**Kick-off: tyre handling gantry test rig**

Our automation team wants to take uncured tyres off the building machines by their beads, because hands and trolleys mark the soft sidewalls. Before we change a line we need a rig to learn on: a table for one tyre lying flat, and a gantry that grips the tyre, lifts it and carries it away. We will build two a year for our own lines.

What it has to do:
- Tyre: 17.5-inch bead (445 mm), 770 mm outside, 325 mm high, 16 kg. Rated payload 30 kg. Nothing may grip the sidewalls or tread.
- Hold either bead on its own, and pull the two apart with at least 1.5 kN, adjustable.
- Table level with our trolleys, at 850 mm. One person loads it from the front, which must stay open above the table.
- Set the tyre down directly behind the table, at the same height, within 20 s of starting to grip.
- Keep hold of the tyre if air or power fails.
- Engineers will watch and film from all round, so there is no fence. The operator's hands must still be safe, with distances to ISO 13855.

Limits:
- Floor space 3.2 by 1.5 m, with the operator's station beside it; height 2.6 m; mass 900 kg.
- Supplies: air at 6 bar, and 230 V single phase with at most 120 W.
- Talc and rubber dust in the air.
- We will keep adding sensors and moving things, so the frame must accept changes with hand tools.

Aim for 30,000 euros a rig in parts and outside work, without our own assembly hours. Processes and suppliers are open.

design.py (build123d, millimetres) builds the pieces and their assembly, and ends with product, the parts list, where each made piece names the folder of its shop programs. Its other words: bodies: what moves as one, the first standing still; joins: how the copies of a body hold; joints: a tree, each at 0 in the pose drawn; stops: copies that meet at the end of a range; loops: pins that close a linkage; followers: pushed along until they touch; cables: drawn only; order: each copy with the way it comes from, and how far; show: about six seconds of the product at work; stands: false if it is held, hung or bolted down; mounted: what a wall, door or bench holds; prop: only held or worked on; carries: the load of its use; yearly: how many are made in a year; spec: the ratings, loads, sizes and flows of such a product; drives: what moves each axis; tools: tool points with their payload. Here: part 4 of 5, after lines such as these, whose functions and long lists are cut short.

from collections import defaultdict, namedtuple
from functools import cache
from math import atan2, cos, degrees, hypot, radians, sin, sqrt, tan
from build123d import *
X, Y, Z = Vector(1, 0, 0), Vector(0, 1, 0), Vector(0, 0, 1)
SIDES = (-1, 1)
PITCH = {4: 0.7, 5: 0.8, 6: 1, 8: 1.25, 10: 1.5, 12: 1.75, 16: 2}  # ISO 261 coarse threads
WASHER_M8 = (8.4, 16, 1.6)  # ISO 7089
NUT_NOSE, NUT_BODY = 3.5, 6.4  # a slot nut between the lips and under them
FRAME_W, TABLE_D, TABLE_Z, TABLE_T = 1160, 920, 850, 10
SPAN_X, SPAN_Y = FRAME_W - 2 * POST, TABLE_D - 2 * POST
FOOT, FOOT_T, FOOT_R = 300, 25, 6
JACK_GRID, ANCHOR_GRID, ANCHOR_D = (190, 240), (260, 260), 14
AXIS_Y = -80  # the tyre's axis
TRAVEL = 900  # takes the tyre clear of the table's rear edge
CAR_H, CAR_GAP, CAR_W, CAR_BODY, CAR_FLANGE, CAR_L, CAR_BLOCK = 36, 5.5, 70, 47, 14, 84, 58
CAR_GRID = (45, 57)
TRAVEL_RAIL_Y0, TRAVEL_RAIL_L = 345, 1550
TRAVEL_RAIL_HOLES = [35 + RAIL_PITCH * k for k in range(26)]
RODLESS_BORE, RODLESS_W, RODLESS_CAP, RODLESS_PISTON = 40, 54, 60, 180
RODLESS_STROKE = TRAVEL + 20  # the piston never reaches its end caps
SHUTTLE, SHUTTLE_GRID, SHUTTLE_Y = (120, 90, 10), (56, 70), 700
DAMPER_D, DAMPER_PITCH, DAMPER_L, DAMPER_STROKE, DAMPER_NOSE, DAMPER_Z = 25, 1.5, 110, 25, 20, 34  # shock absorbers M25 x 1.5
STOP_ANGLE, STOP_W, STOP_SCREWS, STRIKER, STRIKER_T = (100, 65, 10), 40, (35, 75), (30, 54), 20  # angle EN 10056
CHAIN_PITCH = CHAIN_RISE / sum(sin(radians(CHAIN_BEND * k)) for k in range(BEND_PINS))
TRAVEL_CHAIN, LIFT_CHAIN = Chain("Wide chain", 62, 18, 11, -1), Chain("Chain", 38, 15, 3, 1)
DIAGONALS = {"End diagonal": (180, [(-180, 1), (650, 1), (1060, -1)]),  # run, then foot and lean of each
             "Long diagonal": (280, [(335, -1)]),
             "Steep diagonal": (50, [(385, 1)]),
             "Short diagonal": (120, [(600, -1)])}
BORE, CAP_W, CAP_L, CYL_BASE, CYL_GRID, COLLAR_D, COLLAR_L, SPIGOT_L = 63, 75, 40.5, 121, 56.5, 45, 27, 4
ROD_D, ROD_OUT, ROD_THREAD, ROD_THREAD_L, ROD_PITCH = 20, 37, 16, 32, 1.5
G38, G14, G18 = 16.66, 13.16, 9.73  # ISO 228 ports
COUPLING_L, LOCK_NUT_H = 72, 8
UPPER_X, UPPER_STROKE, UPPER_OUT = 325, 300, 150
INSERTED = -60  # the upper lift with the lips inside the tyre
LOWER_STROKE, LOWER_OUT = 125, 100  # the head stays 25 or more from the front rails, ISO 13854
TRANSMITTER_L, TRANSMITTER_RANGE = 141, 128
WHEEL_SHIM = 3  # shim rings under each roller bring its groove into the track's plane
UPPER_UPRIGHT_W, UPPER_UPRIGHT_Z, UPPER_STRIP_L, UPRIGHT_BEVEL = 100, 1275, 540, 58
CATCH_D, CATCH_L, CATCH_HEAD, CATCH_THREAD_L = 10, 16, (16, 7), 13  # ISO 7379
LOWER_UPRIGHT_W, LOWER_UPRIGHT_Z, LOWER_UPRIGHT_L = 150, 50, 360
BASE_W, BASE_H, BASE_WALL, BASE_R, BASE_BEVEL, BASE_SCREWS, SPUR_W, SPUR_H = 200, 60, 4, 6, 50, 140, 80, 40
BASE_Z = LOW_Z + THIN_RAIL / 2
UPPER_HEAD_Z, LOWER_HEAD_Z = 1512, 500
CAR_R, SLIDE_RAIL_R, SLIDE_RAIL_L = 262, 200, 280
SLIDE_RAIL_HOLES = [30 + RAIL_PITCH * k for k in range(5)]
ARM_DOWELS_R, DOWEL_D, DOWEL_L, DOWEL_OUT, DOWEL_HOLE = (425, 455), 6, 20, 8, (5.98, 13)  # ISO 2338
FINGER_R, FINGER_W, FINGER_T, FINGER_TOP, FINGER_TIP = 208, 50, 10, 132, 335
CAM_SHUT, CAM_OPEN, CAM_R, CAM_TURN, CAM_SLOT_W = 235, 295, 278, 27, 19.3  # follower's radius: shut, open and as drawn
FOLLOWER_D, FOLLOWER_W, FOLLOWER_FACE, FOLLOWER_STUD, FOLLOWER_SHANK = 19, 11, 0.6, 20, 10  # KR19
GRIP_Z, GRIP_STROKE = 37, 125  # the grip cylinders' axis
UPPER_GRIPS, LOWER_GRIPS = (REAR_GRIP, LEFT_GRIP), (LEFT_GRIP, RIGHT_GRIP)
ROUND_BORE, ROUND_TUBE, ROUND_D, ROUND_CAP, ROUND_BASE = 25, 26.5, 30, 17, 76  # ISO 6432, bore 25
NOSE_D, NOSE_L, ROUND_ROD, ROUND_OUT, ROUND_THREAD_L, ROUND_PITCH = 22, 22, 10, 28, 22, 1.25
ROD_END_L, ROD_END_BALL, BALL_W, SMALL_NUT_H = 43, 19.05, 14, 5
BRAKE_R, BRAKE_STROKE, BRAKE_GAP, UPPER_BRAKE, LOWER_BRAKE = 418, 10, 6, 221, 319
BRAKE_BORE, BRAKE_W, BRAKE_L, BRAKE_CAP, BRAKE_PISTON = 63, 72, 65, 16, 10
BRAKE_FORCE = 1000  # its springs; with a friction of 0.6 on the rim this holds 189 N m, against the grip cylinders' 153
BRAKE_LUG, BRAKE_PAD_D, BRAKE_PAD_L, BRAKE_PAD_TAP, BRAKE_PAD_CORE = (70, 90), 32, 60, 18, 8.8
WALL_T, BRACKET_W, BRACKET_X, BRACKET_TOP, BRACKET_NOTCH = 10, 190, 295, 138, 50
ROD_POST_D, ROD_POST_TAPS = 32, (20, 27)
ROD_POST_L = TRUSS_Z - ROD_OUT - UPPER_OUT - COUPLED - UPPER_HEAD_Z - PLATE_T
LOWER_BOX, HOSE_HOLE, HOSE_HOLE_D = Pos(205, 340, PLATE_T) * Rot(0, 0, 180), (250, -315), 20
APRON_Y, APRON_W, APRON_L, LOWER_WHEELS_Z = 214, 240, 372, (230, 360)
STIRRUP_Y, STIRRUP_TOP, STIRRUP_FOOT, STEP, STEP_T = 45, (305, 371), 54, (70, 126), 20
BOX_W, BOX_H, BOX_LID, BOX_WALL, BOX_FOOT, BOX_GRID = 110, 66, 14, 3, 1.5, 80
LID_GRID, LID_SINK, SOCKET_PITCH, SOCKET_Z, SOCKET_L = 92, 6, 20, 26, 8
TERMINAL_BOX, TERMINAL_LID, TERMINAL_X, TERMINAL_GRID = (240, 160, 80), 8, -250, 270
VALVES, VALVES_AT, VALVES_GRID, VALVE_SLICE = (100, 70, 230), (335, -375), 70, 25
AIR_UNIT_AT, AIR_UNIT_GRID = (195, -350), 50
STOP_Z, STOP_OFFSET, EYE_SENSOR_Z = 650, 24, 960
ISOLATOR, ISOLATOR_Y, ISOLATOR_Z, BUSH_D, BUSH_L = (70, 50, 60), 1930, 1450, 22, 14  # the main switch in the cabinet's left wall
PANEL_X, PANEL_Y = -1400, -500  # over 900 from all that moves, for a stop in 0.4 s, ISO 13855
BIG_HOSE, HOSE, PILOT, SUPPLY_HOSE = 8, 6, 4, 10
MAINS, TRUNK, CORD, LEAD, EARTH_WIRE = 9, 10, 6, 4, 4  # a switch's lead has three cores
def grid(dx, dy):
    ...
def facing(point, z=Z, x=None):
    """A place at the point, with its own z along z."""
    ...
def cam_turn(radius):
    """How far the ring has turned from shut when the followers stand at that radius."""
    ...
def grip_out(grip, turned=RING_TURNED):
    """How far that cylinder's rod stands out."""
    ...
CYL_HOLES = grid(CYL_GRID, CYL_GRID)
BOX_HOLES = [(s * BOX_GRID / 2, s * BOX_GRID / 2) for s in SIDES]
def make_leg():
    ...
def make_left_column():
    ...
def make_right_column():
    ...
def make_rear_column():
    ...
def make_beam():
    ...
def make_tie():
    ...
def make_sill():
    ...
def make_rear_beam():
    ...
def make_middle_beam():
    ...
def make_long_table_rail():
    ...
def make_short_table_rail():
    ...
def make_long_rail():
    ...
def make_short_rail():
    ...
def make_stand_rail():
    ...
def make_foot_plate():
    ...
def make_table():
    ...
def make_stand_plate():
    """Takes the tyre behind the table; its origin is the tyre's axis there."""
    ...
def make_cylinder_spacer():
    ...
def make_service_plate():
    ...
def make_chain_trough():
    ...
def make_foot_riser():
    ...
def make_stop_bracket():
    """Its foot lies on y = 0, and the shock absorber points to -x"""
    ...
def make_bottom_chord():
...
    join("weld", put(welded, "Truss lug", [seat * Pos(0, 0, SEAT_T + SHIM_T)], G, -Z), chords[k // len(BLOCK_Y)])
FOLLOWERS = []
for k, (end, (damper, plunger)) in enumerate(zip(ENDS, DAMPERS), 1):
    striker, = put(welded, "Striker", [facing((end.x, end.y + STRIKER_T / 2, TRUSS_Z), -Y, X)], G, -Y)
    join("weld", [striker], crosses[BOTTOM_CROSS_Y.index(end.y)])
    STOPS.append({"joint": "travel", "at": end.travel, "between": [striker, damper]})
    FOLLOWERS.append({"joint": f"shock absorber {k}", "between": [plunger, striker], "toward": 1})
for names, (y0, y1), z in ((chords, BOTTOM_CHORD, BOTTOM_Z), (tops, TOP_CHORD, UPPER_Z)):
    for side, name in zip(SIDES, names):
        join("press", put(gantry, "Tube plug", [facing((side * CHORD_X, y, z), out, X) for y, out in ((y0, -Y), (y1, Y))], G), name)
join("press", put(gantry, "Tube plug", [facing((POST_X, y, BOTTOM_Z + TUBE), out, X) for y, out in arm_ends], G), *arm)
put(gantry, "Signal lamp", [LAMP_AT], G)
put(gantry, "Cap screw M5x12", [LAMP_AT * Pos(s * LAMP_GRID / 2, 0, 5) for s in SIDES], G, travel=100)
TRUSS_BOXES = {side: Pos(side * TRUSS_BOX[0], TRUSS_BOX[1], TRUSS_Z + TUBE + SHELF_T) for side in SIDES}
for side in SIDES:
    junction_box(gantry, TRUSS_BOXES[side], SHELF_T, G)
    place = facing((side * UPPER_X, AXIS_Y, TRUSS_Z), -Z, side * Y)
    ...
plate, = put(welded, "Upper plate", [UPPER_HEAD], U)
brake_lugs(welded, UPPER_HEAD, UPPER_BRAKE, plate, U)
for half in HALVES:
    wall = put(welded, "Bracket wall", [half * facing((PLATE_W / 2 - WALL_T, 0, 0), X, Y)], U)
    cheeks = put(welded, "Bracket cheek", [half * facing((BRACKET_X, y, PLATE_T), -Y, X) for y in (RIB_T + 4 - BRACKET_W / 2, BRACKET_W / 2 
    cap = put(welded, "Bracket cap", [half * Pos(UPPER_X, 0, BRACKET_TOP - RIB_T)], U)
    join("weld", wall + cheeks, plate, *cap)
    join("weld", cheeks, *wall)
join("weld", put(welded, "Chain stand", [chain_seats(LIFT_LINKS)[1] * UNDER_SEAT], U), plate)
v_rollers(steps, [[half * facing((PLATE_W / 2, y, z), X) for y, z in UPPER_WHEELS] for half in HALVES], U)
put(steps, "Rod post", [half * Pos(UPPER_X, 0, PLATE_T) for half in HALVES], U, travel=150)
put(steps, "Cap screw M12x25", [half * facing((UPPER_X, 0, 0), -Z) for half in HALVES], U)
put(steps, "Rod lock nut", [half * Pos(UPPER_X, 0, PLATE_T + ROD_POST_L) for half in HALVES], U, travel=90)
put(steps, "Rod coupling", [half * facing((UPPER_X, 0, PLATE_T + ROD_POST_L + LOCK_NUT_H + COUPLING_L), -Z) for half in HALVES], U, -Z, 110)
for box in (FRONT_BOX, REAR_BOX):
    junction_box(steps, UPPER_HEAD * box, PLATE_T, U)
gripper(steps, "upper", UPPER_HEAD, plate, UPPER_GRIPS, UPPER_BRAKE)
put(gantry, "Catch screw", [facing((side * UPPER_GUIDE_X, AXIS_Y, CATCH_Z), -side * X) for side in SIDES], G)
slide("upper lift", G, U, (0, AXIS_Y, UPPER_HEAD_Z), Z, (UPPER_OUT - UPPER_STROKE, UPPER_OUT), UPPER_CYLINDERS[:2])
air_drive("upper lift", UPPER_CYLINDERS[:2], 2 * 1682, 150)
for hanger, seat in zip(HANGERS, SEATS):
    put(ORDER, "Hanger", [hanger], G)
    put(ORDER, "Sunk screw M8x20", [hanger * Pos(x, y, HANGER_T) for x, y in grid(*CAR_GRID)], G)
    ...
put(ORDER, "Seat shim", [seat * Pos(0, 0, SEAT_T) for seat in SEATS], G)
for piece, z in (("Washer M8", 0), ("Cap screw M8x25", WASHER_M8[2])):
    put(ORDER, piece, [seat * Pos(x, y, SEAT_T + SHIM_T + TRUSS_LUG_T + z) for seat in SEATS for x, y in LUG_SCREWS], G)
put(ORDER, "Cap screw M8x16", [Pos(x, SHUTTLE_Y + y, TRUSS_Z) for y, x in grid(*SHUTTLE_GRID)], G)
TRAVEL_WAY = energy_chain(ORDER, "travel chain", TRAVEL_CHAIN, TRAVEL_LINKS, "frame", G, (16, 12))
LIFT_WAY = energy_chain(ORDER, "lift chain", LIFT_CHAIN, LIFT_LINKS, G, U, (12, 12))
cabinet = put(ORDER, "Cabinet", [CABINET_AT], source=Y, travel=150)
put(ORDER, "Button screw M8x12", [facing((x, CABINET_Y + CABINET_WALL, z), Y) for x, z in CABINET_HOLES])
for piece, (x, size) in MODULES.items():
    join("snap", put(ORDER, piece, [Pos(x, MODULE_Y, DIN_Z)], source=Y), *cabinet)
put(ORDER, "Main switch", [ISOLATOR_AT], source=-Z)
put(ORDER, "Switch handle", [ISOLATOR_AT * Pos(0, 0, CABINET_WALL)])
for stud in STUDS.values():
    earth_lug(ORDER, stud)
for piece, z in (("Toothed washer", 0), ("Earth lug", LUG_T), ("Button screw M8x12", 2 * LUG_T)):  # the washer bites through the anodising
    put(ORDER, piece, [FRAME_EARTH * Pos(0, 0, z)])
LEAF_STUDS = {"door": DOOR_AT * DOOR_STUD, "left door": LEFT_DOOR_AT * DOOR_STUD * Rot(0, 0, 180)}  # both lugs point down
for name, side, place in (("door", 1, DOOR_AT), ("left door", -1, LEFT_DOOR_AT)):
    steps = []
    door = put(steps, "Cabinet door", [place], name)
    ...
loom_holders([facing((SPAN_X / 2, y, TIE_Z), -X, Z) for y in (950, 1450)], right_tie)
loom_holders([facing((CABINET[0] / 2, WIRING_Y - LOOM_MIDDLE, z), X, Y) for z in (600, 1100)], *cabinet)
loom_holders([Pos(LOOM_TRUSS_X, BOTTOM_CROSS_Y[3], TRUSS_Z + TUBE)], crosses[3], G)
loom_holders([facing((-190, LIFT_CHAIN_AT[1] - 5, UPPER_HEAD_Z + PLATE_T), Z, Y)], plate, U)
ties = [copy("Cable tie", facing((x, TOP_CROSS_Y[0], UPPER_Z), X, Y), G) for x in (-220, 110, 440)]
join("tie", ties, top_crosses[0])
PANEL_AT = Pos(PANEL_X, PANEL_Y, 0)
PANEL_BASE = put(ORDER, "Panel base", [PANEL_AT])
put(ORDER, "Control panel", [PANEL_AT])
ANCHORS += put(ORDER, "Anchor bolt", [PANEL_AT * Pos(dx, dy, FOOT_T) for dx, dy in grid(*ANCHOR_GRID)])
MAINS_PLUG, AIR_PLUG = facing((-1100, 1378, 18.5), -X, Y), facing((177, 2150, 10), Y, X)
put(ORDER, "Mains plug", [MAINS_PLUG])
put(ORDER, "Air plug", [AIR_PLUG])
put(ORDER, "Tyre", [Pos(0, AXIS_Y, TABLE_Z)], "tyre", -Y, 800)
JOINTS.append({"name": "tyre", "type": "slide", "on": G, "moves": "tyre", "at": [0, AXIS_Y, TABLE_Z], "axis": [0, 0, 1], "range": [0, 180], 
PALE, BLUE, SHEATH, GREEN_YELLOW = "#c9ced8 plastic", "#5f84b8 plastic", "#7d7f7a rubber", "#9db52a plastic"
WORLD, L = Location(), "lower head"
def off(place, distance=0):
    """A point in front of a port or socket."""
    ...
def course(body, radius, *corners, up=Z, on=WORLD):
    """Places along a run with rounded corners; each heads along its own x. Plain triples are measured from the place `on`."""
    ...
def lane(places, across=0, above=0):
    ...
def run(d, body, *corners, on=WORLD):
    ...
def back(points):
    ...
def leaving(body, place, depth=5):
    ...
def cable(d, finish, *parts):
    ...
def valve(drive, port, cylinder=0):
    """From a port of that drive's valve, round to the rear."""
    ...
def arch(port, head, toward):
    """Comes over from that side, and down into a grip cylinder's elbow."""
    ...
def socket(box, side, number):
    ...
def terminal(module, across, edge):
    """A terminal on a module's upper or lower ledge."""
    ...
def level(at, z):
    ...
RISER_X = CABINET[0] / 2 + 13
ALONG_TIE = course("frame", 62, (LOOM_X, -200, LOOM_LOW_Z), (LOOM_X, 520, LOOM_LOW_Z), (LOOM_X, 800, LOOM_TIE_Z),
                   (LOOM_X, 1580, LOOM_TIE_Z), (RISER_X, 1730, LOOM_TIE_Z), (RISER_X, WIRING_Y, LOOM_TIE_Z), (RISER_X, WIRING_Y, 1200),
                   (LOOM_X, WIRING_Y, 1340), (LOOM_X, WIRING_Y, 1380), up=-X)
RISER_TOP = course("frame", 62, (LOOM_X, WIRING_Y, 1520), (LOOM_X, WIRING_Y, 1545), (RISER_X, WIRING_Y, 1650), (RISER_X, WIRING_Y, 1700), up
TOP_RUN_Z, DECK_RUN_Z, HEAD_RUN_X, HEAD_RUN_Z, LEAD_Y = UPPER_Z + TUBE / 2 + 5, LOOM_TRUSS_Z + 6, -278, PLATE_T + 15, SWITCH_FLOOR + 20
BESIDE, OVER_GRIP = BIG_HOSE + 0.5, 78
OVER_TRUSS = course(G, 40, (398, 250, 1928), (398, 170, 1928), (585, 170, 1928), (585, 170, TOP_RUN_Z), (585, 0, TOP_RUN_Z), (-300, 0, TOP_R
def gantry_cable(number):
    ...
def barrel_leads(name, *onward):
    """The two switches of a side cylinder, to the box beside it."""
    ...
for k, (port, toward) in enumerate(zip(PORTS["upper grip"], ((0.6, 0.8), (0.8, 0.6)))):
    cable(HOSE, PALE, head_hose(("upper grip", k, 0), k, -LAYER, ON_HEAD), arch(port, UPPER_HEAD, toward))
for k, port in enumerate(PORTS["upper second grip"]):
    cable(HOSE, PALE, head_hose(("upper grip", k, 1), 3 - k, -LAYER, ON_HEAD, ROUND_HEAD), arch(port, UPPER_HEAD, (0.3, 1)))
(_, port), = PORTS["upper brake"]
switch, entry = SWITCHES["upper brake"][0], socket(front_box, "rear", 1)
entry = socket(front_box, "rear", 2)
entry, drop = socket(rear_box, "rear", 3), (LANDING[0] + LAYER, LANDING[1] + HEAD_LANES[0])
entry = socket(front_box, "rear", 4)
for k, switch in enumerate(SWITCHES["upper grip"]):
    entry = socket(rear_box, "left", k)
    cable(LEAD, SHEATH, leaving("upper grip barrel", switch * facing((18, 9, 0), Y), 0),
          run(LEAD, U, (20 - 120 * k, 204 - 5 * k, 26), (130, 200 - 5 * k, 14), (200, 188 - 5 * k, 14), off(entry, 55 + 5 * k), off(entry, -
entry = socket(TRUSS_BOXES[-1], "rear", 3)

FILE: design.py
cable(CORD, PALE, gantry_cable(2), lane(OVER_TRUSS, 0, BESIDE),
      run(CORD, G, (-400, BESIDE, TOP_RUN_Z), (off(entry).X, BESIDE, TOP_RUN_Z), level(off(entry, 80), TOP_RUN_Z), off(entry, 80), off(entry, -5)))
entry = socket(TRUSS_BOXES[1], "rear", 2)
cable(CORD, SHEATH, gantry_cable(3), run(CORD, G, (393.5, 335, 1890), (393.5, 230, 1875), (470, 170, 1875), off(entry, 90), off(entry, -5)))
for side, name in zip(SIDES, ("Upper cylinder-1", "Upper cylinder-2")):
    half = Pos(0, AXIS_Y, 0) * Rot(0, 0, 90 - 90 * side)
    low, high = SWITCHES[name]
    entries = [back(leaving(G, socket(TRUSS_BOXES[side], "left" if side > 0 else "right", k))) for k in range(2)]
    down = [(425, LEAD_Y, off(low).Z)] if side < 0 else [(364, LEAD_Y, off(low).Z), (364, LEAD_Y, 1915), (425, LEAD_Y, 1915)]
    cable(LEAD, SHEATH, run(LEAD, G, off(low, 5), off(low, 20), *down, on=half), entries[0])
    cable(LEAD, SHEATH, run(LEAD, G, off(high, 5), off(high, 20), (370, -side * LEAD_Y, off(high).Z), (370, -side * LEAD_Y, 1980), (400, -20, 1980), (425, -20, 1950), on=half), entries[1])
entry = socket(TRUSS_BOXES[-1], "rear", 4)
cable(LEAD, SHEATH, run(LEAD, G, (0, -20, 32), (0, -35, 32), (35, -35, 32), (35, -110, -3), (35, -1030, -3), off(entry, 40), off(entry, -5), on=LAMP_AT))

# Travel cylinder
for k, (body, port) in enumerate(PORTS["travel"]):
    above, y, z = SIDES[k] * LAYER, 1612 + 10 * k, off(port).Z
    x = RISER_X - above
    cable(BIG_HOSE, BLUE, valve("travel", k), lane(ALONG_TIE + RISER_TOP, TRAVEL_LANE, above),
          run(BIG_HOSE, body, (x, WIRING_Y + TRAVEL_LANE, 1740), (x, WIRING_Y + TRAVEL_LANE, z), (x, y, z), (off(port).X, y, z), off(port, -5)))
for k, switch in enumerate(reversed(SWITCHES["travel"])):
    x, y, z = GLANDS[f"travel {k}"].at
    out = Vector(x, off(switch).Y, off(switch).Z)
    cable(LEAD, SHEATH, run(LEAD, "frame", off(switch, 5), out, (x, 1636, out.Z), (x, 1636, z), (x, WIRING_Y, z), terminal("Controller", x, 1)))

# Lower head: its lines hang in a loop under the plate
LOOP_X, LOOP_LOW_Z, UNDER_HEAD, CROSSING_Y = 215, 175, 82, -110
LOOP = course("frame", 1, (LOOP_X, -230, LOOP_LOW_Z), (LOOP_X, -50, LOOP_LOW_Z)) + course(L, 110, (LOOP_X, 70, 280),
                                                                                          (LOOP_X, 70, LOWER_HEAD_Z - UNDER_HEAD), (LOOP_X, -70, LOWER_HEAD_Z - UNDER_HEAD), up=-Y)[1:]
ACROSS = course(L, 50, (-LOOP_X, -20, UNDER_HEAD), (-LOOP_X, CROSSING_Y, UNDER_HEAD), (150, CROSSING_Y, UNDER_HEAD), up=-Z, on=LOWER_HEAD)
for k, (port, toward) in enumerate(zip(PORTS["lower grip"], ((0.8, 0.6), (0.4, 0.9)))):
    cable(HOSE, PALE, valve("lower grip", k, 0), lane(LOOP, -PACK, -k * PACK), arch(port, LOWER_HEAD, toward))
for k, (port, toward) in enumerate(zip(PORTS["lower second grip"], ((-0.6, -0.8), (-0.3, -1)))):
    cable(HOSE, PALE, valve("lower grip", k, 1), lane(LOOP + ACROSS, PACK, k * PACK), arch(port, LOWER_HEAD, toward))
(_, port), = PORTS["lower brake"]
x, y = HOSE_HOLE[0] - PACK / 2, HOSE_HOLE[1]
cable(HOSE, PALE, valve("lower brake", 0), lane(LOOP + ACROSS),
      run(HOSE, L, (190, CROSSING_Y, UNDER_HEAD), (x, CROSSING_Y, UNDER_HEAD), (x, y, UNDER_HEAD), (x, y, -35), off(port, 55), off(port, -5), on=LOWER_HEAD))
lower_box, TERMINAL_ENTRIES = LOWER_HEAD * LOWER_BOX, [TERMINALS * place * Pos(0, 0, SOCKET_L) for place in TERMINAL_SOCKETS]
x, switch, entry = x + PACK, SWITCHES["lower brake"][0], socket(lower_box, "right", 1)
cable(LEAD, SHEATH, run(LEAD, L, off(switch, 5), off(switch, 28), (x, y, -45), (x, y, 64), (x, -150, 64), (215, 100, 90), (150, 170, 96), (150, 245, 96),
                        (110, 275, 60), off(entry, 32), off(entry, -5), on=LOWER_HEAD))


def over_wing(d, number):
    """Under the rear apron's rib, and up into a socket of the lower head's box."""
    entry = socket(lower_box, "rear", number)
    x = -off(entry).X
    return run(d, L, (x, APRON_Y - 25, UNDER_HEAD), (x, APRON_Y + 20, UNDER_HEAD), off(entry, 16), off(entry, -5), on=LOWER_HEAD)


entry = socket(lower_box, "rear", 4)
barrel_leads("lower second grip", over_wing(LEAD, 3),
             run(LEAD, L, (282, 240, 58), (280, 208, 60), (245, 208, 60), (245, 240, 60), off(entry, 16), off(entry, -5), on=LOWER_HEAD))
for k, switch in enumerate(SWITCHES["lower grip"]):
    cable(LEAD, SHEATH, leaving("lower grip barrel", switch * facing((18, 9, 0), Y), 0),
          run(LEAD, L, (-235, -158 - 80 * k, 56), (-205, -172 - 5 * k, 52), (-170, -178 - 5 * k, 30), (-130, -188 - 5 * k, 24), (140 + 5 * k, -188 - 5 * k, 24),
              (170 + 10 * k, -60, 28), (165 + 20 * k, 80, 40), on=LOWER_HEAD), over_wing(LEAD, k))


def from_terminals(number, y, x):
    """Out of the terminal box, and across behind the front upright."""
    start = off(TERMINAL_ENTRIES[number], -5)
    return start, (start.X, y, start.Z), (x, y, start.Z)


cable(CORD, SHEATH, run(CORD, "frame", *from_terminals(6, -215, LOOP_X), (LOOP_X, -290, 70), (LOOP_X, -290, LOOP_LOW_Z - PACK), (LOOP_X, -260, LOOP_LOW_Z - PACK)),
      lane(LOOP + ACROSS, PACK, -PACK), run(CORD, L, (205, -30, 72), (205, 60, 72), on=LOWER_HEAD), over_wing(CORD, 2))

# Lower lift cylinders
for k, (body, port) in enumerate(PORTS["Lower cylinder-2"]):
    corner, start = off(port, 30 + 12 * k), valve("lower lift", k, 1)
    cable(BIG_HOSE, BLUE, start, run(BIG_HOSE, body, (corner.X, -220, 270 + 12 * k), level(corner, 270 + 12 * k), corner, off(port, -5)))
for k, (body, port) in enumerate(PORTS["Lower cylinder-1"]):
    corner, x, y, z = off(port, 30 + 12 * k), 290 + 10 * k, -270 + 10 * k, BASE_Z + BASE_H + 5
    cable(BIG_HOSE, BLUE, valve("lower lift", k, 0),
          run(BIG_HOSE, body, (375, y, 271), (x, y, 271), (x, y, z), (x, corner.Y, z), level(corner, z), corner, off(port, -5)))
for side, name in zip(SIDES, ("Lower cylinder-1", "Lower cylinder-2")):
    for k, switch in enumerate(SWITCHES[name]):
        entry, out = TERMINAL_ENTRIES[1 + side + k], off(switch, 20)
        x, above = side * (437 + 5 * k), level(off(entry, 22), 152)
        across = [(x, above.Y, 190)] if side < 0 else [(x, 5 + 5 * k, 215), (400, 5 + 5 * k, 138), (above.X, 5 + 5 * k, 138), (above.X, -110, 152)]
        cable(LEAD, SHEATH, run(LEAD, "frame", off(switch, 5), out, (x, out.Y, out.Z), (x, out.Y, across[0][2]), *across, above, off(entry, 22), off(entry, -5)))

# Pilot tubes: the air for one end of a lift cylinder opens the check valve at its other end
for body, (front, rear) in PILOTS.values():
    for k in range(2):
        a, b = front * PILOT_PORTS[k], rear * PILOT_PORTS[1 - k]
        reach = 14 if (off(a) - off(b)).length < (off(front) - off(rear)).length + 1 else 20
        cable(PILOT, BLUE, run(PILOT, body, off(a, -5), off(a, reach), off(b, reach), off(b, -5)))

# Air supply, and the wiring of the valves
air_in, air_out, dump_valve = (AIR_PLACE * place for place in AIR_PORTS)
valve_air, valve_plug = (VALVE_PLACE * place for place in VALVE_INLETS)
floor = level(off(air_in, 38), SUPPLY_HOSE / 2)
cable(SUPPLY_HOSE, BLUE, run(SUPPLY_HOSE, "frame", off(AIR_PLUG, 6), off(AIR_PLUG, -30), (floor.X, 2000, floor.Z), floor, off(air_in, 38), off(air_in, -6)))
cable(SUPPLY_HOSE, BLUE, run(SUPPLY_HOSE, "frame", off(air_out, -6), off(air_out, 38), off(valve_air, 58), off(valve_air, 2)))
cable(CORD, SHEATH, run(CORD, "frame", *from_terminals(7, -228, off(dump_valve).X), level(off(dump_valve, 25), 70), off(dump_valve, 25), off(dump_valve, -6)))
cable(CORD, SHEATH, run(CORD, "frame", *from_terminals(5, -202, off(valve_plug).X), level(off(valve_plug, 90), 70), off(valve_plug, 40), off(valve_plug, 2)))

# Cabinet: mains, earth, supply, terminal box, stop button, two-hand control and tyre sensor
live = terminal("Mains terminals", 4, -1)
cable(MAINS, SHEATH, run(MAINS, "frame", off(MAINS_PLUG, 6), off(MAINS_PLUG, -25), (-990, 1378, 5), (-800, 1385, 5), (-660, 1440, 8),
                         (-596, 1530, 60), (-592, 1680, 104), (-592, WIRING_Y, 110), level(live, 110), live))
earth = terminal("Mains terminals", -12, -1)  # the earth block
lugs = {name: off(stud * LUG_MOUTH, -6) for name, stud in (STUDS | {"sill": FRAME_EARTH * Pos(0, 0, LUG_T)} | {f"{leaf} leaf": at for leaf, at in LEAF_STUDS.items()}).items()}
cable(EARTH_WIRE, GREEN_YELLOW, run(EARTH_WIRE, "frame", earth, earth - Z * 45, level(lugs["mains"], earth.Z - 45), lugs["mains"]))
gland, sill = Vector(GLANDS["earth"].at), lugs["sill"]
cable(EARTH_WIRE, GREEN_YELLOW, run(EARTH_WIRE, "frame", lugs["frame"], level(lugs["frame"], 330), level(gland, 270), level(gland, sill.Z), sill - X * 25, sill))
for name in LEAF_STUDS:
    fixed, leaf = lugs[name], lugs[f"{name} leaf"]
    sag = level((fixed + leaf) / 2, STRAP_Z - 200)  # slack for the door's swing
    cable(EARTH_WIRE, GREEN_YELLOW, run(EARTH_WIRE, "frame", fixed, level(fixed, sag.Z), sag), run(EARTH_WIRE, name, level(leaf, sag.Z + 40), leaf))
line, load = (Vector(point(ISOLATOR_AT, s * ISOLATOR[0] / 2, 0, -ISOLATOR[2] / 2)) for s in SIDES)
for d, colour, a, b, z in ((CORD, SHEATH, terminal("Mains terminals", 6, 1), line, 1375), (CORD, SHEATH, load, terminal("Circuit breaker", 0, 1), 1520),
                           (EARTH_WIRE, GREEN_YELLOW, terminal("Mains terminals", -12, 1), terminal("Power supply", 0, 1), 1400),
                           (CORD, SHEATH, terminal("Circuit breaker", 0, -1), terminal("Power supply", -10, -1), 1205),
                           (CORD, SHEATH, terminal("Power supply", 10, -1), terminal("Fuse module", -12, -1), 1205),
                           (CORD, SHEATH, terminal("Fuse module", 12, -1), terminal("Controller", -80, -1), 1205),
                           (CORD, SHEATH, terminal("Fuse module", 0, 1), terminal("Safety relay", 14, 1), 1380),
                           (LEAD, SHEATH, terminal("Safety relay", -10, 1), terminal("Two-hand relay", 5, 1), 1362),
                           (LEAD, SHEATH, terminal("Two-hand relay", -5, 1), terminal("Controller", 93, 1), 1362)):
    cable(d, colour, run(d, "frame", a, level(a, z), level(b, z), b))
for d, start, entry in ((TRUNK, terminal("Controller", GLANDS["table"].at[0], -1), TERMINAL_ENTRIES[3]), (CORD, terminal("Safety relay", -16, -1), TERMINAL_ENTRIES[4])):
    cable(d, SHEATH, run(d, "frame", start, level(start, d / 2), (start.X, 400, d / 2), level(off(entry, 300), d / 2), level(off(entry, 100), d / 2), off(entry, 35), off(entry, -5)))
start, x, y, z = terminal("Safety relay", 0, -1), FRAME_W / 2 + 4, STOP_AT.position.Y + STOP_OFFSET, ON_TIE_Z
cable(CORD, SHEATH, run(CORD, "frame", start, level(start, z), (x, start.Y, z), (x, y, z), (x, y, z + 60)),
      run(CORD, "frame", (STOP_OFFSET, -90, 27), (STOP_OFFSET, -34, 27), on=STOP_AT))
start, entry = terminal("Two-hand relay", 0, -1), PANEL_AT * PANEL_GLAND
floor = [(x, y, CORD / 2) for x, y in ((-300, 1940), (-650, 1970), (-850, 1690), (-1250, 1480), (PANEL_X, 400), (PANEL_X, 0))]
cable(CORD, SHEATH, run(CORD, "frame", start, level(start, CORD / 2), Vector(0, start.Y + 15, CORD / 2)), lane(course("frame", 300, *floor)),
      run(CORD, "frame", level(off(entry, 280), CORD / 2), level(off(entry, 220), CORD / 2), off(entry, 90), off(entry, -5)))
start, (_, y, z), x, foot = terminal("Controller", 90, -1), GLANDS["sensor"].at, SPAN_X / 2 - 3, Vector(point(SENSOR_AT, 0, -16, 18))
cable(LEAD, SHEATH, run(LEAD, "frame", start, level(start, 600), (start.X, y, 500), (start.X, y, z), (x, y, z), (x, 480, z), (x, 480, TABLE_Z + 15),
                      level(Vector(x, foot.Y, 0), TABLE_Z + 15), foot - Z * 30, foot))



SHOW, POSE = [], defaultdict(float)
CHAINS = {"travel": ("travel chain", TRAVEL_CHAIN), "upper lift": ("lift chain", LIFT_CHAIN)}


def chain_pose(joint):
    """The angles of a chain's pins; its first pin and its last but one are free to take up the rest."""
    name, chain = CHAINS[joint]
    bend = chain.bend + chain.way * POSE[joint] / (2 * CHAIN_PITCH)
    return {f"{name} pin {pin}": round(chain_turn(pin, bend) - chain_turn(pin, chain.bend), 3) for pin in range(1, chain.links) if pin != chain.links - 2}


def move(seconds, target):
    """A move of the cycle. One that draws a chain goes link by link."""
    start, shares, chains = POSE.copy(), {0, 1}, [joint for joint in CHAINS if joint in target]
    for joint in chains:
        shares |= {share for k in range(-2, 11) if 0 < (share := (2 * k * CHAIN_PITCH - start[joint]) / (target[joint] - start[joint])) < 1}
    shares = sorted(shares)
    for before, share in zip(shares, shares[1:]):
        POSE.update({joint: start[joint] + (end - start[joint]) * share for joint, end in target.items()})
        values = {joint: round(POSE[joint], 3) for joint in target} | {pin: angle for joint in chains for pin, angle in chain_pose(joint).items()}
        SHOW.append({"move": values, "seconds": round(seconds * (share - before), 2), "steady": bool(chains)})


ON_BEAD = CAM_R + 13  # the followers' radius when the blades meet the beads
UPPER_SHUT, LOWER_SHUT, UPPER_OPEN, LOWER_OPEN = (round(grip_out(grips[0], turn) - grip_out(grips[0]), 1)
                                                  for turn in (0.1, cam_turn(ON_BEAD)) for grips in (UPPER_GRIPS, LOWER_GRIPS))
UPPER_CATCH, LOWER_CATCH = -29, 42  # the lifts when the lips meet the beads from inside; the transmitters report both
move(0.4, {"upper grip": UPPER_SHUT, "lower grip": LOWER_SHUT})
move(0.7, {"upper lift": INSERTED, "lower lift": LOWER_OUT})
move(0.5, {"upper grip": UPPER_OPEN, "lower grip": LOWER_OPEN})
move(0.2, {"upper brake": BRAKE_GAP, "lower brake": BRAKE_GAP})
move(0.5, {"upper lift": UPPER_CATCH, "lower lift": LOWER_CATCH})
move(0.2, {"lower brake": 0, "lower lift": LOWER_CATCH + 20})
move(0.4, {"lower grip": LOWER_SHUT})
move(0.5, {"lower lift": LOWER_OUT - LOWER_STROKE})
move(0.8, {"upper lift": UPPER_OUT, "tyre": UPPER_OUT - UPPER_CATCH})
move(2, {"travel": TRAVEL})
move(0.6, {"upper lift": UPPER_CATCH, "tyre": 0})  # down on the plate behind the table


def placed(piece, shape):
    return [place * shape for place in PLACES[piece]]


if __name__ == "__main__":
    assembly = Compound(children=[
        *placed("Foot plate", make_foot_plate()),  # Foot plate
        *placed("Leg", make_leg()),  # Leg
        *placed("Sunk screw M8x45", screw("sunk", 8, 45)),  # Sunk screw M8x45
        *placed("Jack nut", hexagon(18, 10.8, 12)),  # Jack nut
        *placed("Jack screw", hex_bolt(80)),  # Jack screw
        *placed("Left column", make_left_column()),  # Left column
        *placed("Right column", make_right_column()),  # Right column
        *placed("Rear column", make_rear_column()),  # Rear column
        *placed("Anchor bolt", hex_bolt(FOOT_T, 2.5)),  # Anchor bolt
        *placed("Long rail", make_long_rail()),  # Long rail
        *placed("Slot nut M8", make_slot_nut(8)),  # Slot nut M8
        *placed("Connector screw", screw("flanged", 8, 25)),  # Connector screw
        *placed("Short rail", make_short_rail()),  # Short rail
        *placed("Sill", make_sill()),  # Sill
        *placed("Tie", make_tie()),  # Tie
        *placed("Terminal box", make_terminal_box()),  # Terminal box
        *placed("Button screw M8x12", screw("button", 8, 12)),  # Button screw M8x12
        *placed("Terminal lid", make_terminal_lid()),  # Terminal lid
        *placed("Button screw M4x16", screw("button", 4, 16)),  # Button screw M4x16
        *placed("Service plate", make_service_plate()),  # Service plate
        *placed("Valve terminal", make_valve_terminal()),  # Valve terminal
        *placed("Air service unit", make_air_unit()),  # Air service unit
        *placed("Cap screw M6x14", screw("cap", 6, 14)),  # Cap screw M6x14
        *placed("Cap screw M8x16", screw("cap", 8, 16)),  # Cap screw M8x16
        *placed("Base beam", make_base_beam()),  # Base beam
        *placed("Base spur", make_base_spur()),  # Base spur
        *placed("Lower upright", make_lower_upright()),  # Lower upright
        *placed("Lower track strip", track_strip(LOWER_UPRIGHT_L)),  # Lower track strip
        *placed("Cap screw M5x12", screw("cap", 5, 12)),  # Cap screw M5x12
        *placed("Cap screw M8x14", screw("cap", 8, 14)),  # Cap screw M8x14
        *placed("Lower plate", make_lower_plate()),  # Lower plate
        *placed("Brake lug", make_brake_lug()),  # Brake lug
        *placed("Brake guide", make_brake_guide()),  # Brake guide
        *placed("Apron", make_apron()),  # Apron
        *placed("Stirrup cheek", make_stirrup_cheek()),  # Stirrup cheek
        *placed("Stirrup step", make_stirrup_step()),  # Stirrup step
        *placed("V roller", make_v_roller()),  # V roller
        *placed("Floating V roller", make_v_roller()),  # Floating V roller

        *placed("Roller shims", washer(10.1, 16, WHEEL_SHIM)),  # Roller shims
        *placed("Rod lock nut", hexagon(24, LOCK_NUT_H, ROD_THREAD)),  # Rod lock nut
        *placed("Rod coupling", make_rod_coupling()),  # Rod coupling
        *placed("Junction box", make_junction_box()),  # Junction box
        *placed("Cap screw M4x20", screw("cap", 4, 20)),  # Cap screw M4x20
        *placed("Junction lid", make_junction_lid()),  # Junction lid
        *placed("Cap screw M4x16", screw("cap", 4, 16)),  # Cap screw M4x16
        *placed("Pivot pin", make_pivot_pin()),  # Pivot pin
        *placed("Sunk screw M8x20", screw("sunk", 8, 20)),  # Sunk screw M8x20
        *placed("Brake cylinder", make_brake_cylinder()),  # Brake cylinder
        *placed("Brake piston rod", make_brake_piston_rod()),  # Brake piston rod
        *placed("Nose nut", hexagon(32, 8, NOSE_D)),  # Nose nut
        *placed("Small lock nut", hexagon(16, SMALL_NUT_H, ROUND_ROD)),  # Small lock nut
        *placed("Brake pad", make_brake_pad()),  # Brake pad
        *placed("Brake lining", make_brake_lining()),  # Brake lining
        *placed("Grip elbow", elbow(GRIP_ELBOW)),  # Grip elbow
        *placed("Finger carriage", make_carriage()),  # Finger carriage
        *placed("Finger rail", profile_rail(SLIDE_RAIL_L, SLIDE_RAIL_HOLES, [r - SLIDE_RAIL_R for r in ARM_DOWELS_R])),  # Finger rail
        *placed("Cap screw M8x20", screw("cap", 8, 20)),  # Cap screw M8x20
        *placed("Cam ring", make_cam_ring()),  # Cam ring
        *placed("Roller sleeve", make_roller_sleeve()),  # Roller sleeve
        *placed("Ring roller", make_ring_roller()),  # Ring roller
        *placed("Cap screw M10x80", screw("cap", 10, 80)),  # Cap screw M10x80
        *placed("Slider arm", make_slider_arm()),  # Slider arm
        *placed("Dowel", make_dowel()),  # Dowel
        *placed("Cam follower", make_cam_follower()),  # Cam follower
        *placed("Finger", make_finger()),  # Finger
        *placed("Sunk screw M8x30", screw("sunk", 8, 30)),  # Sunk screw M8x30
        *placed("Cap screw M6x25", screw("cap", 6, 25)),  # Cap screw M6x25
        *placed("Drive post", make_drive_post()),  # Drive post
        *placed("Grip cylinder", round_cylinder(GRIP_STROKE)),  # Grip cylinder
        *placed("Grip piston rod", round_rod(GRIP_STROKE)),  # Grip piston rod
        *placed("Rod end", make_rod_end()),  # Rod end
        *placed("Rod end ball", make_rod_end_ball()),  # Rod end ball
        *placed("Barrel switch", make_barrel_switch()),  # Barrel switch
        *placed("E-clip", make_e_clip()),  # E-clip
        *placed("Cap screw M10x110", screw("cap", 10, 110)),  # Cap screw M10x110
        *placed("Long table rail", make_long_table_rail()),  # Long table rail
        *placed("Short table rail", make_short_table_rail()),  # Short table rail
        *placed("Stand rail", make_stand_rail()),  # Stand rail
        *placed("Stand plate", make_stand_plate()),  # Stand plate
        *placed("Table", make_table()),  # Table
        *placed("Cylinder spacer", make_cylinder_spacer()),  # Cylinder spacer
        *placed("Lower cylinder", lift_cylinder(LOWER_STROKE)),  # Lower cylinder
        *placed("Lower piston rod", lift_rod(LOWER_STROKE)),  # Lower piston rod
        *placed("Check valve", make_check_valve()),  # Check valve
        *placed("Slot switch", make_slot_switch()),  # Slot switch
        *placed("Position transmitter", make_position_transmitter()),  # Position transmitter
        *placed("Sunk screw M8x25", screw("sunk", 8, 25)),  # Sunk screw M8x25
        *placed("Slot nut M6", make_slot_nut(6)),  # Slot nut M6
        *placed("Emergency stop", make_stop_station()),  # Emergency stop
        *placed("Tyre sensor", make_tyre_sensor()),  # Tyre sensor
        *placed("Panel base", make_panel_base()),  # Panel base
        *placed("Control panel", make_control_panel()),  # Control panel
        *placed("Beam", make_beam()),  # Beam
        *placed("Middle beam", make_middle_beam()),  # Middle beam
        *placed("Rear beam", make_rear_beam()),  # Rear beam
        *placed("Travel rail", profile_rail(TRAVEL_RAIL_L, TRAVEL_RAIL_HOLES)),  # Travel rail
        *placed("Travel carriage", make_carriage()),  # Travel carriage
        *placed("Cap screw M6x22", screw("cap", 6, 22)),  # Cap screw M6x22
        *placed("Rodless cylinder", make_rodless_cylinder()),  # Rodless cylinder
        *placed("Rodless shuttle", make_rodless_shuttle()),  # Rodless shuttle
        *placed("Foot riser", make_foot_riser()),  # Foot riser
        *placed("Cap screw M8x60", screw("cap", 8, 60)),  # Cap screw M8x60
        *placed("Stop bracket", make_stop_bracket()),  # Stop bracket
        *placed("Shock absorber", make_shock_absorber()),  # Shock absorber
        *placed("Shock plunger", make_shock_plunger()),  # Shock plunger
        *placed("Absorber nut", hexagon(30, 8, DAMPER_D)),  # Absorber nut
        *placed("Travel elbow", elbow(TRAVEL_ELBOW)),  # Travel elbow
        *placed("Chain trough", make_chain_trough()),  # Chain trough
        *placed("Button screw M6x12", screw("button", 6, 12)),  # Button screw M6x12
        *placed("Bottom chord", make_bottom_chord()),  # Bottom chord
        *placed("Cross tube", make_cross_tube()),  # Cross tube
        *placed("Spine", make_spine()),  # Spine
        *placed("End diagonal", make_end_diagonal()),  # End diagonal
        *placed("Long diagonal", make_long_diagonal()),  # Long diagonal
        *placed("Steep diagonal", make_steep_diagonal()),  # Steep diagonal
        *placed("Short diagonal", make_short_diagonal()),  # Short diagonal
        *placed("Top chord", make_top_chord()),  # Top chord
        *placed("Cylinder deck", make_cylinder_deck()),  # Cylinder deck
        *placed("Box shelf", make_box_shelf()),  # Box shelf
        *placed("Driver plate", make_driver_plate()),  # Driver plate
        *placed("Chain arm", make_chain_arm()),  # Chain arm
        *placed("Chain lug", make_chain_lug()),  # Chain lug
        *placed("Lamp pad", make_lamp_pad()),  # Lamp pad
        *placed("Hanger", make_hanger()),  # Hanger
        *placed("Truss lug", make_truss_lug()),  # Truss lug
        *placed("Striker", make_striker()),  # Striker
        *placed("Truss seat", make_truss_seat()),  # Truss seat
        *placed("Seat shim", make_seat_shim()),  # Seat shim
        *placed("Washer M8", washer(*WASHER_M8)),  # Washer M8
        *placed("Tube plug", make_tube_plug()),  # Tube plug
        *placed("Signal lamp", make_signal_lamp()),  # Signal lamp
        *placed("Cap screw M4x12", screw("cap", 4, 12)),  # Cap screw M4x12
        *placed("Upper cylinder", lift_cylinder(UPPER_STROKE)),  # Upper cylinder
        *placed("Upper piston rod", lift_rod(UPPER_STROKE)),  # Upper piston rod
        *placed("Cap screw M8x25", screw("cap", 8, 25)),  # Cap screw M8x25
        *placed("Upright flange", make_upright_flange()),  # Upright flange
        *placed("Upper upright", make_upper_upright()),  # Upper upright
        *placed("Upper track strip", track_strip(UPPER_STRIP_L)),  # Upper track strip
        *placed("Catch screw", make_catch_screw()),  # Catch screw
        *placed("Upper plate", make_upper_plate()),  # Upper plate
        *placed("Bracket wall", make_bracket_wall()),  # Bracket wall
        *placed("Bracket cheek", make_bracket_cheek()),  # Bracket cheek
        *placed("Bracket cap", make_bracket_cap()),  # Bracket cap
        *placed("Chain stand", make_chain_stand()),  # Chain stand
        *placed("Rod post", make_rod_post()),  # Rod post
        *placed("Cap screw M12x25", screw("cap", 12, 25)),  # Cap screw M12x25
        *placed("Carriage housing", make_carriage_housing()),  # Carriage housing
        *placed("End plate", make_end_plate()),  # End plate
        *placed("Button screw M8x20", screw("button", 8, 20)),  # Button screw M8x20
        *placed("Cap screw M8x40", screw("cap", 8, 40)),  # Cap screw M8x40
        *placed("Chain bracket", chain_bracket(LIFT_CHAIN)),  # Chain bracket
        *placed("Button screw M6x16", screw("button", 6, 16)),  # Button screw M6x16
        *placed("Chain link", chain_link(LIFT_CHAIN)),  # Chain link
        *placed("Wide chain bracket", chain_bracket(TRAVEL_CHAIN)),  # Wide chain bracket
        *placed("Wide chain link", chain_link(TRAVEL_CHAIN)),  # Wide chain link
        *placed("Cabinet", make_cabinet()),  # Cabinet
        *placed("Main switch", make_main_switch()),  # Main switch
        *placed("Switch handle", make_switch_handle()),  # Switch handle
        *placed("Mains terminals", din_module(*MODULES["Mains terminals"][1])),  # Mains terminals
        *placed("Circuit breaker", din_module(*MODULES["Circuit breaker"][1])),  # Circuit breaker
        *placed("Power supply", din_module(*MODULES["Power supply"][1])),  # Power supply
        *placed("Fuse module", din_module(*MODULES["Fuse module"][1])),  # Fuse module
        *placed("Controller", din_module(*MODULES["Controller"][1])),  # Controller
        *placed("Safety relay", din_module(*MODULES["Safety relay"][1])),  # Safety relay
        *placed("Two-hand relay", din_module(*MODULES["Two-hand relay"][1])),  # Two-hand relay
        *placed("Earth lug", make_earth_lug()),  # Earth lug
        *placed("Toothed washer", make_toothed_washer()),  # Toothed washer
        *placed("Earth nut", hexagon(13, 6.8, 8)),  # Earth nut
        *placed("Cabinet door", make_cabinet_door()),  # Cabinet door
        *placed("Loom holder", make_loom_holder()),  # Loom holder
        *placed("Cable tie", make_cable_tie()),  # Cable tie
        *placed("Mains plug", make_mains_plug()),  # Mains plug
        *placed("Air plug", make_air_plug()),  # Air plug
        *placed("Tyre", make_tyre()),  # Tyre
    ])

GREEN, YELLOW, BLACK, GREY = "#4c7a32 paint", "#b9a51c paint", "black paint", "#b9bcc0 plastic"
STEEL, PROFILE = "mild steel S235", "aluminium 6063-T6"


def made(material, finish, *names, **more):
    return {name: {"folder": name.lower().replace(" ", "_"), "material": material, "finish": finish, **more} for name in names}


def unit(name, material, finish, grams, *threads):
    return {"bought": name, "material": material, "finish": finish, "grams": grams, **({"threads": list(threads)} if threads else {})}


def thread(d, start, way, length, male=False, pitch=None):
    return {"male": male, "d": d, "pitch": pitch or PITCH[d], "from": list(Vector(start)), "to": list(Vector(start) + way * length)}


def stud_thread(place):
    return thread(8, place.position, Vector(way(place)), STUD_L, True)


def lift_pieces(label, stroke, grams):
    name = f"ISO 15552 air cylinder 63 x {stroke}, magnetic piston, cushioned, 1870 N at 6 bar"
    return {f"{label} cylinder": unit(name, "aluminium", "anodised aluminium", grams[0],
                                      *[thread(8, (x, y, z), d, 16) for x, y in CYL_HOLES for z, d in ((0, -Z), (-CYL_BASE - stroke, Z))],
                                      *[thread(G38, (0, CAP_W / 2, z), -Y, 10, pitch=1.337) for z in lift_ports(stroke)]),
            f"{label} piston rod": unit(name, "chromed steel C45", "chrome", grams[1], thread(ROD_THREAD, (0, 0, ROD_OUT), Z, ROD_THREAD_L, True, ROD_PITCH))}


def guide_pieces(label, length, extra=""):
    name = f"profile rail and carriage 25, flanged, {length} long, 26.5 kN{extra}"
    return {f"{label} rail": unit(name, "bearing steel", "ground steel", round(3.2 * length)),
            f"{label} carriage": unit(name, "bearing steel", "ground steel", 590, *[thread(8, (x, y, CAR_H), -Z, CAR_FLANGE) for x, y in grid(*CAR_GRID)])}


STANDARD = {"Cap": "ISO4762", "Sunk": "ISO10642", "Button": "ISO7380"}
GRIP_NAME = f"ISO 6432 round air cylinder 25 x {GRIP_STROKE}, magnetic piston, 295 N at 6 bar"
BRAKE_NAME = f"spring-applied, air-released cylinder {BRAKE_BORE} x {BRAKE_STROKE}, magnetic piston, {BRAKE_FORCE} N by its springs, released from 4.5 bar"
SMALL_ROD_THREAD = thread(ROUND_ROD, (0, 0, ROUND_OUT), Z, ROUND_THREAD_L, True, ROUND_PITCH)
DAMPER_NAME = f"self-compensating hydraulic shock absorber M25 x 1.5, stroke {DAMPER_STROKE}, 136 J a stroke, with return spring and built-in stop"
ISOLATOR_NAME = "rotary main switch for a 22 mm hole, two poles, 230 V 20 A, with a handle for padlocks"
RODLESS_NAME = f"rodless air cylinder 40 x {RODLESS_STROKE} with feet and floating driver, magnetic piston, cushioned, 754 N at 6 bar"
PANEL_NAME = "two-hand control desk on a floor stand, with hooded buttons, stop and reset, 24 V, IP65"
ROD_END_NAME = "female rod end M10 x 1.25, bore 10, 14 kN"
BOX_NAME, TERMINAL_NAME = "junction box 110 x 110 x 66, IP65, with terminal strip, M12 sockets and lid", "terminal box 240 x 160 x 80, IP65, with terminal row, sockets and lid"
CABINET_NAME = "control cabinet 800 x 1640 x 300 with two door leaves on hinges that stop at 120 degrees, top-hat rail, cable glands, earth studs and lifting plates, IP54"

product = {
    "name": "Tyre handling gantry test rig",
    "yearly": 2,
    "pieces": {
        **made(PROFILE, "anodised aluminium", "Leg", "Left column", "Right column", "Rear column", "Beam", "Tie", "Sill", "Rear beam", "Middle beam",
               "Long table rail", "Short table rail", "Stand rail", "Long rail", "Short rail", "Carriage housing"),
        **made("aluminium 5052-H32", "aluminium", "Table", "Stand plate", "Service plate", "Cylinder spacer", "Chain trough"),
        **made("aluminium 6061-T6", "aluminium", "Foot riser"),
        **made(STEEL, BLACK, "End plate"),
        **made(STEEL, BLACK, "Foot plate", threads=[thread(12, (x, y, 0), Z, FOOT_T) for x, y in grid(*JACK_GRID)]),
        **made(STEEL, "blackened steel", "Seat shim"),
        **made(STEEL, "zinc steel", "Stop bracket", threads=[thread(DAMPER_D, (0, DAMPER_Z, 0), X, STOP_ANGLE[2], pitch=DAMPER_PITCH)]),
        **made(STEEL, YELLOW, "Base beam", "Base spur", "Lower upright", "Upper upright", "Upright flange"),
        **made(STEEL, GREEN, "Bottom chord", "Top chord", "Cross tube", "Spine", *DIAGONALS, "Cylinder deck", "Box shelf", "Driver plate", "Lamp pad", "Hanger",
               "Truss lug", "Truss seat", "Striker",
               "Upper plate", "Lower plate", "Bracket wall", "Bracket cheek", "Bracket cap", "Brake lug", "Brake guide", "Apron", "Stirrup cheek", "Slider arm", "Chain arm", "Chain lug", "Chain stand"),
        **made(STEEL, GREEN, "Stirrup step", threads=[thread(ROD_THREAD, (0, 0, 0), Z, STEP_T, pitch=ROD_PITCH)]),
        **made("steel C45", "blackened steel", "Cam ring"),
        **made("steel C45", "#8f7f2c zinc steel", "Finger"),
        **made("free-cutting steel 11SMnPb30", "zinc steel", "Roller sleeve", "Drive post", "Pivot pin"),
        **made("free-cutting steel 11SMnPb30", "zinc steel", "Rod post",
               threads=[thread(12, (0, 0, 0), Z, ROD_POST_TAPS[0]), thread(ROD_THREAD, (0, 0, ROD_POST_L), -Z, ROD_POST_TAPS[1], pitch=ROD_PITCH)]),
        **made("brass C360", "brass", "Brake pad", threads=[thread(ROUND_ROD, (0, 0, 0), Z, BRAKE_PAD_TAP, pitch=ROUND_PITCH)]),
        **made("rubber NBR", "black rubber", "Brake lining"),
        **{name: {"bought": f"{STANDARD[name.split()[0]]} {name.split()[-1]}"} for name in PLACES if name.split()[0] in STANDARD},
        "Cap screw M8x20": {"bought": "ISO4762 M8x20", "finish": "zinc steel"},
        **{f"Sunk screw M8x{length}": {"bought": f"ISO10642 M8x{length}", "finish": "blackened steel"} for length in (20, 25, 30)},
        "Earth nut": {"bought": "ISO4032 M8"},
        "Washer M8": {"bought": "ISO7089 M8"},
        "Dowel": {"bought": f"ISO2338 {DOWEL_D}x{DOWEL_L}"},
        "Catch screw": unit("shoulder screw ISO 7379, shoulder 10 x 16, M8", "steel 12.9", "blackened steel", 24, thread(8, (0, 0, 0), -Z, CATCH_THREAD_L, True)),
        "Connector screw": unit("flanged button head screw M8 x 25, ISO 7380-2", "steel 10.9", "zinc steel", 14, thread(8, (0, 0, 0), -Z, 25, True)),
        "Jack screw": {"bought": "ISO4017 M12x80", "finish": "blackened steel"},
        "Jack nut": {"bought": "ISO4032 M12", "finish": "blackened steel"},
        "Rod lock nut": {"bought": "ISO4035 M16x1.5"},
        "Small lock nut": {"bought": "ISO4035 M10x1.25"},
        "E-clip": {"bought": "DIN6799 6"},
        "Anchor bolt": unit("concrete anchor bolt M12 with washer", "steel", "zinc steel", 45),
        "Nose nut": unit("nose nut M22 x 1.5", "steel", "zinc steel", 30, thread(NOSE_D, (0, 0, 0), Z, 8, pitch=1.5)),
        **{f"Slot nut M{d}": unit(f"T-slot nut for profile, slot 8, M{d}, slide-in with ball, steel", "mild steel",
                                  "zinc steel", 15, thread(d, (0, 0, NUT_NOSE), -Z, NUT_NOSE + NUT_BODY)) for d in (6, 8)},
        "Tube plug": unit("ribbed tube end plug for tube 30 x 30 x 2", "LDPE", "black plastic", 5),
        **lift_pieces("Upper", UPPER_STROKE, (2330, 1170)), **lift_pieces("Lower", LOWER_STROKE, (1720, 730)),
        "Grip cylinder": unit(GRIP_NAME, "stainless steel 304 and aluminium", "chrome", 225, *[thread(G18, (0, ROUND_D / 2, z), -Y, 7, pitch=0.907) for z in round_ports(GRIP_STROKE)]),
        "Grip piston rod": unit(GRIP_NAME, "stainless steel", "chrome", 150, SMALL_ROD_THREAD),
        "Brake cylinder": unit(BRAKE_NAME, "aluminium", "#24262c paint", 850, thread(NOSE_D, (0, 0, 0), Z, NOSE_L, True, 1.5), thread(G18, BRAKE_PORT, -Y, 7, pitch=0.907)),
        "Brake piston rod": unit(BRAKE_NAME, "stainless steel", "chrome", 160, SMALL_ROD_THREAD),
        **guide_pieces("Travel", TRAVEL_RAIL_L), **guide_pieces("Finger", SLIDE_RAIL_L, ", with two reamed dowel holes"),
        "Shock absorber": unit(DAMPER_NAME, "steel", "blackened steel", 230, thread(DAMPER_D, (0, 0, 0), -Z, DAMPER_L, True, DAMPER_PITCH)),
        "Shock plunger": unit(DAMPER_NAME, "stainless steel", "chrome", 45),
        "Absorber nut": unit("lock nut M25 x 1.5", "steel", "blackened steel", 20, thread(DAMPER_D, (0, 0, 0), Z, 8, pitch=DAMPER_PITCH)),
        "Rodless cylinder": unit(RODLESS_NAME, "aluminium", "anodised aluminium", 5100,
                                 *[thread(G14, (x, -RODLESS_W / 2, RODLESS_W / 2), Y, 10, pitch=1.337) for x in RODLESS_PORTS]),
        "Rodless shuttle": unit(RODLESS_NAME, "aluminium", "dark grey paint", 950, *[thread(8, (x, y, SHUTTLE_Z), -Z, SHUTTLE[2]) for x, y in grid(*SHUTTLE_GRID)]),
        "Rod coupling": unit("floating rod coupling M16 x 1.5", "steel", "zinc steel", 600, thread(ROD_THREAD, (0, 0, 0), Z, ROD_THREAD_L, pitch=ROD_PITCH),
                             thread(ROD_THREAD, (0, 0, COUPLING_L), Z, ROD_THREAD_L, True, ROD_PITCH)),
        "Rod end": unit(ROD_END_NAME, "zinc steel", "zinc steel", 55, thread(ROUND_ROD, (0, 0, -ROD_END_L), Z, 20, pitch=ROUND_PITCH)),
        "Rod end ball": unit(ROD_END_NAME, "bearing steel", "chrome", 17),
        "Upper track strip": unit(f"hardened V track strip 32 x 6, {UPPER_STRIP_L} long", "bearing steel", "blackened steel", 770),
        "Lower track strip": unit(f"hardened V track strip 32 x 6, {LOWER_UPRIGHT_L} long", "bearing steel", "blackened steel", 510),
        **{name: unit(f"V-groove track roller 36 with eccentric bush and clamping screw M10, sealed, 3 kN{extra}", "bearing steel", "chrome", 110, thread(10, (0, 0, 0), -Z, WALL_T, True))
           for name, extra in (("V roller", ""), ("Floating V roller", ", floating 1.5 each way along its axis"))},
        "Roller shims": unit(f"pack of shim rings DIN 988 10 x 16, {WHEEL_SHIM} thick in all", "spring steel", "ground steel", 3),
        "Ring roller": unit("flanged track roller 32 x 20, groove 13, bore 10, sealed, 4 kN", "bearing steel", "ground steel", 135),
        "Cam follower": unit("cam follower KR19 on a stud M8, sealed, 3.5 kN", "bearing steel", "ground steel", 29,
                             thread(8, (0, 0, -FOLLOWER_SHANK), -Z, FOLLOWER_STUD - FOLLOWER_SHANK, True)),
        "Check valve": unit("pilot-operated check valve with throttle and manual exhaust, banjo G3/8, 8 mm tube, 4 mm pilot and tap, pilot ratio 1:4, 10 bar",
                            "brass and PBT", "#23262e plastic", 75, thread(G38, (0, 0, 0), -Z, 6, True, 1.337)),
        "Travel elbow": unit(f"push-in elbow with throttle and a fixed {ORIFICE_D} mm orifice in its stem, G1/4, 8 mm tube, 10 bar", "brass and PBT", "#23262e plastic", 35, thread(G14, (0, 0, 0), -Z, 6, True, 1.337)),
        "Grip elbow": unit("push-in elbow with throttle G1/8, 6 mm tube, 10 bar", "brass and PBT", "#4f6fa8 plastic", 18, thread(G18, (0, 0, 0), -Z, 6, True, 0.907)),
        "Valve terminal": unit("valve terminal with silencers and Y fittings: monitored enabling valve, five spring-centred 5/3 and two spring-return 3/2 solenoid valves, "
                               "two double check blocks with bleed buttons, one regulator plate, 24 V DC 10 W", "aluminium and PA6", "#d5d8d4 plastic", 2600,
                               *[thread(6, (s * VALVES_GRID / 2, 0, 0), Z, 14) for s in SIDES]),
        "Air service unit": unit("air service unit G3/8: lockable shut-off, 5 um filter regulator, monitored two-channel soft-start dump valve 24 V 3 W with silencer, pressure switch",
                                 "aluminium and PC", "#2b3a86 plastic", 1500, *[thread(6, (s * AIR_UNIT_GRID / 2, 0, 0), Z, 12) for s in SIDES]),
        "Slot switch": unit("magnetic cylinder switch with slot clip and 3-core lead, 24 V PNP", "PA6", "black plastic", 8),

        "Position transmitter": unit(f"magnetic position transmitter with slot clip and 3-core lead, range {TRANSMITTER_RANGE}, 24 V, 4 to 20 mA", "PA6", "black plastic", 30),
        "Barrel switch": unit("magnetic cylinder switch with barrel clip and 3-core lead, 24 V PNP", "PA6", "black plastic", 12),
        "Signal lamp": unit("blue flashing LED signal lamp 40 x 40 x 80 with lead, 24 V 1 W", "PC", "#2c4a78 plastic", 110),
        "Tyre sensor": unit("light sensor with background suppression, 24 V PNP, 600 mm", "ABS", "black plastic", 40),
        "Emergency stop": unit("mushroom stop button in a wall box, latching, 2 NC, 24 V", "PC", "yellow plastic", 190),
        "Panel base": unit(PANEL_NAME, "steel", "#9a9c92 paint", 7000),
        "Control panel": unit(PANEL_NAME, "aluminium", "#9a9c92 paint", 7000),
        "Loom holder": unit("self-adhesive cable holder that opens, 72 x 24", "PA6", "black plastic", 6),
        "Cable tie": unit("nylon tie strap 4.8 wide with a ratchet head, drawn round a 30 mm tube and its hoses", "PA6", "#d5d8d4 plastic", 1),
        "Junction box": unit(BOX_NAME, "PS", GREY, 170, *[thread(4, (x, y, 0), Z, 12) for x, y in BOX_HOLES],
                             *[thread(4, (x, y, BOX_H - BOX_LID), -Z, 12) for x, y in grid(LID_GRID, LID_GRID)]),
        "Junction lid": unit(BOX_NAME, "PS", GREY, 50),
        "Terminal box": unit(TERMINAL_NAME, "ABS", "#3a3848 plastic", 900, *[thread(4, (x, y, TERMINAL_BOX[2] - TERMINAL_LID), -Z, 12) for x, y in TERMINAL_LID_SCREWS]),
        "Terminal lid": unit(TERMINAL_NAME, "ABS", "#3a3848 plastic", 180),
        "Cabinet": unit(CABINET_NAME, "steel DC01", "#9a9c92 paint", 46000, *[stud_thread(CABINET_AT.inverse() * stud) for stud in STUDS.values()]),
        "Cabinet door": unit(CABINET_NAME, "steel DC01", "#9a9c92 paint", 8500, stud_thread(DOOR_STUD)),
        "Toothed washer": unit("toothed lock washer DIN 6798 A, 8.4", "spring steel", "zinc steel", 0.8),
        "Earth lug": unit("crimped cable lug with an eye for M8, 4 mm2", "copper", "tin", 3),
        "Main switch": unit(ISOLATOR_NAME, "PC V0", GREY, 150, thread(BUSH_D, (0, 0, 0), Z, BUSH_L, True, 1)),
        "Switch handle": unit(ISOLATOR_NAME, "PC V0", "red plastic", 50, thread(BUSH_D, (0, 0, 0), Z, BUSH_L, pitch=1)),
        "Mains terminals": unit("terminal blocks for live, neutral and protective earth, 230 V, 4 mm2, with rail clip", "PA6", GREY, 70),
        "Circuit breaker": unit("circuit breaker 230 V 6 A, two poles, with rail clip", "PC V0", GREY, 230),
        "Power supply": unit("power supply 230 V to 24 V 5 A, 120 W, with rail clip", "aluminium", "aluminium", 600),
        "Fuse module": unit("electronic fuse module 24 V, two ways of 2 A, with rail clip", "PC V0", GREY, 110),
        "Controller": unit("programmable controller 24 V 8 W, 24 digital and 2 analogue inputs, 16 outputs of 0.5 A in two groups, with rail clip", "PC V0", "dark grey plastic", 750),
        "Safety relay": unit("two-channel safety relay for stop buttons, with monitored reset, 24 V 3 W, with rail clip", "PC V0", "yellow plastic", 300),
        "Two-hand relay": unit("two-hand control relay, ISO 13851 type III C, 24 V 2 W, with rail clip", "PC V0", "yellow plastic", 180),
        "Chain link": unit("energy chain link 54 x 35, bend radius 75, with a shelf and crossbars that open", "PA6-GF30", "black plastic", 35),
        "Chain bracket": unit("end bracket with strain relief for an energy chain 54 x 35", "PA6-GF30", "black plastic", 35),
        "Wide chain link": unit("energy chain link 78 x 35, bend radius 75, with a shelf, a separator and crossbars that open", "PA6-GF30", "black plastic", 44),
        "Wide chain bracket": unit("end bracket with strain relief for an energy chain 78 x 35", "PA6-GF30", "black plastic", 42),
        "Mains plug": unit("moulded earthed plug on the cord, 230 V 16 A", "PVC", "dark grey plastic", 50),
        "Air plug": unit("quick coupling plug, 7.2 mm bore, for 10 mm tube, 10 bar", "brass", "brass", 50),
        "Tyre": {**unit("uncured tyre for a 17.5 inch rim", "rubber NR", "#2b2930 rubber", 16000), "prop": True},
    },
    "bodies": BODIES,
    "joins": JOINS,
    "joints": JOINTS,
    "stops": STOPS,
    "loops": LOOPS,
    "followers": FOLLOWERS,
    "drives": DRIVES,
    "tools": [{"on": "Upper plate-1", "at": [0, AXIS_Y, UPPER_HEAD_Z - FINGER_TIP], "payload_kg": 30},
              {"on": "Lower plate-1", "at": [0, AXIS_Y, LOWER_HEAD_Z + FINGER_TIP], "payload_kg": 30}],
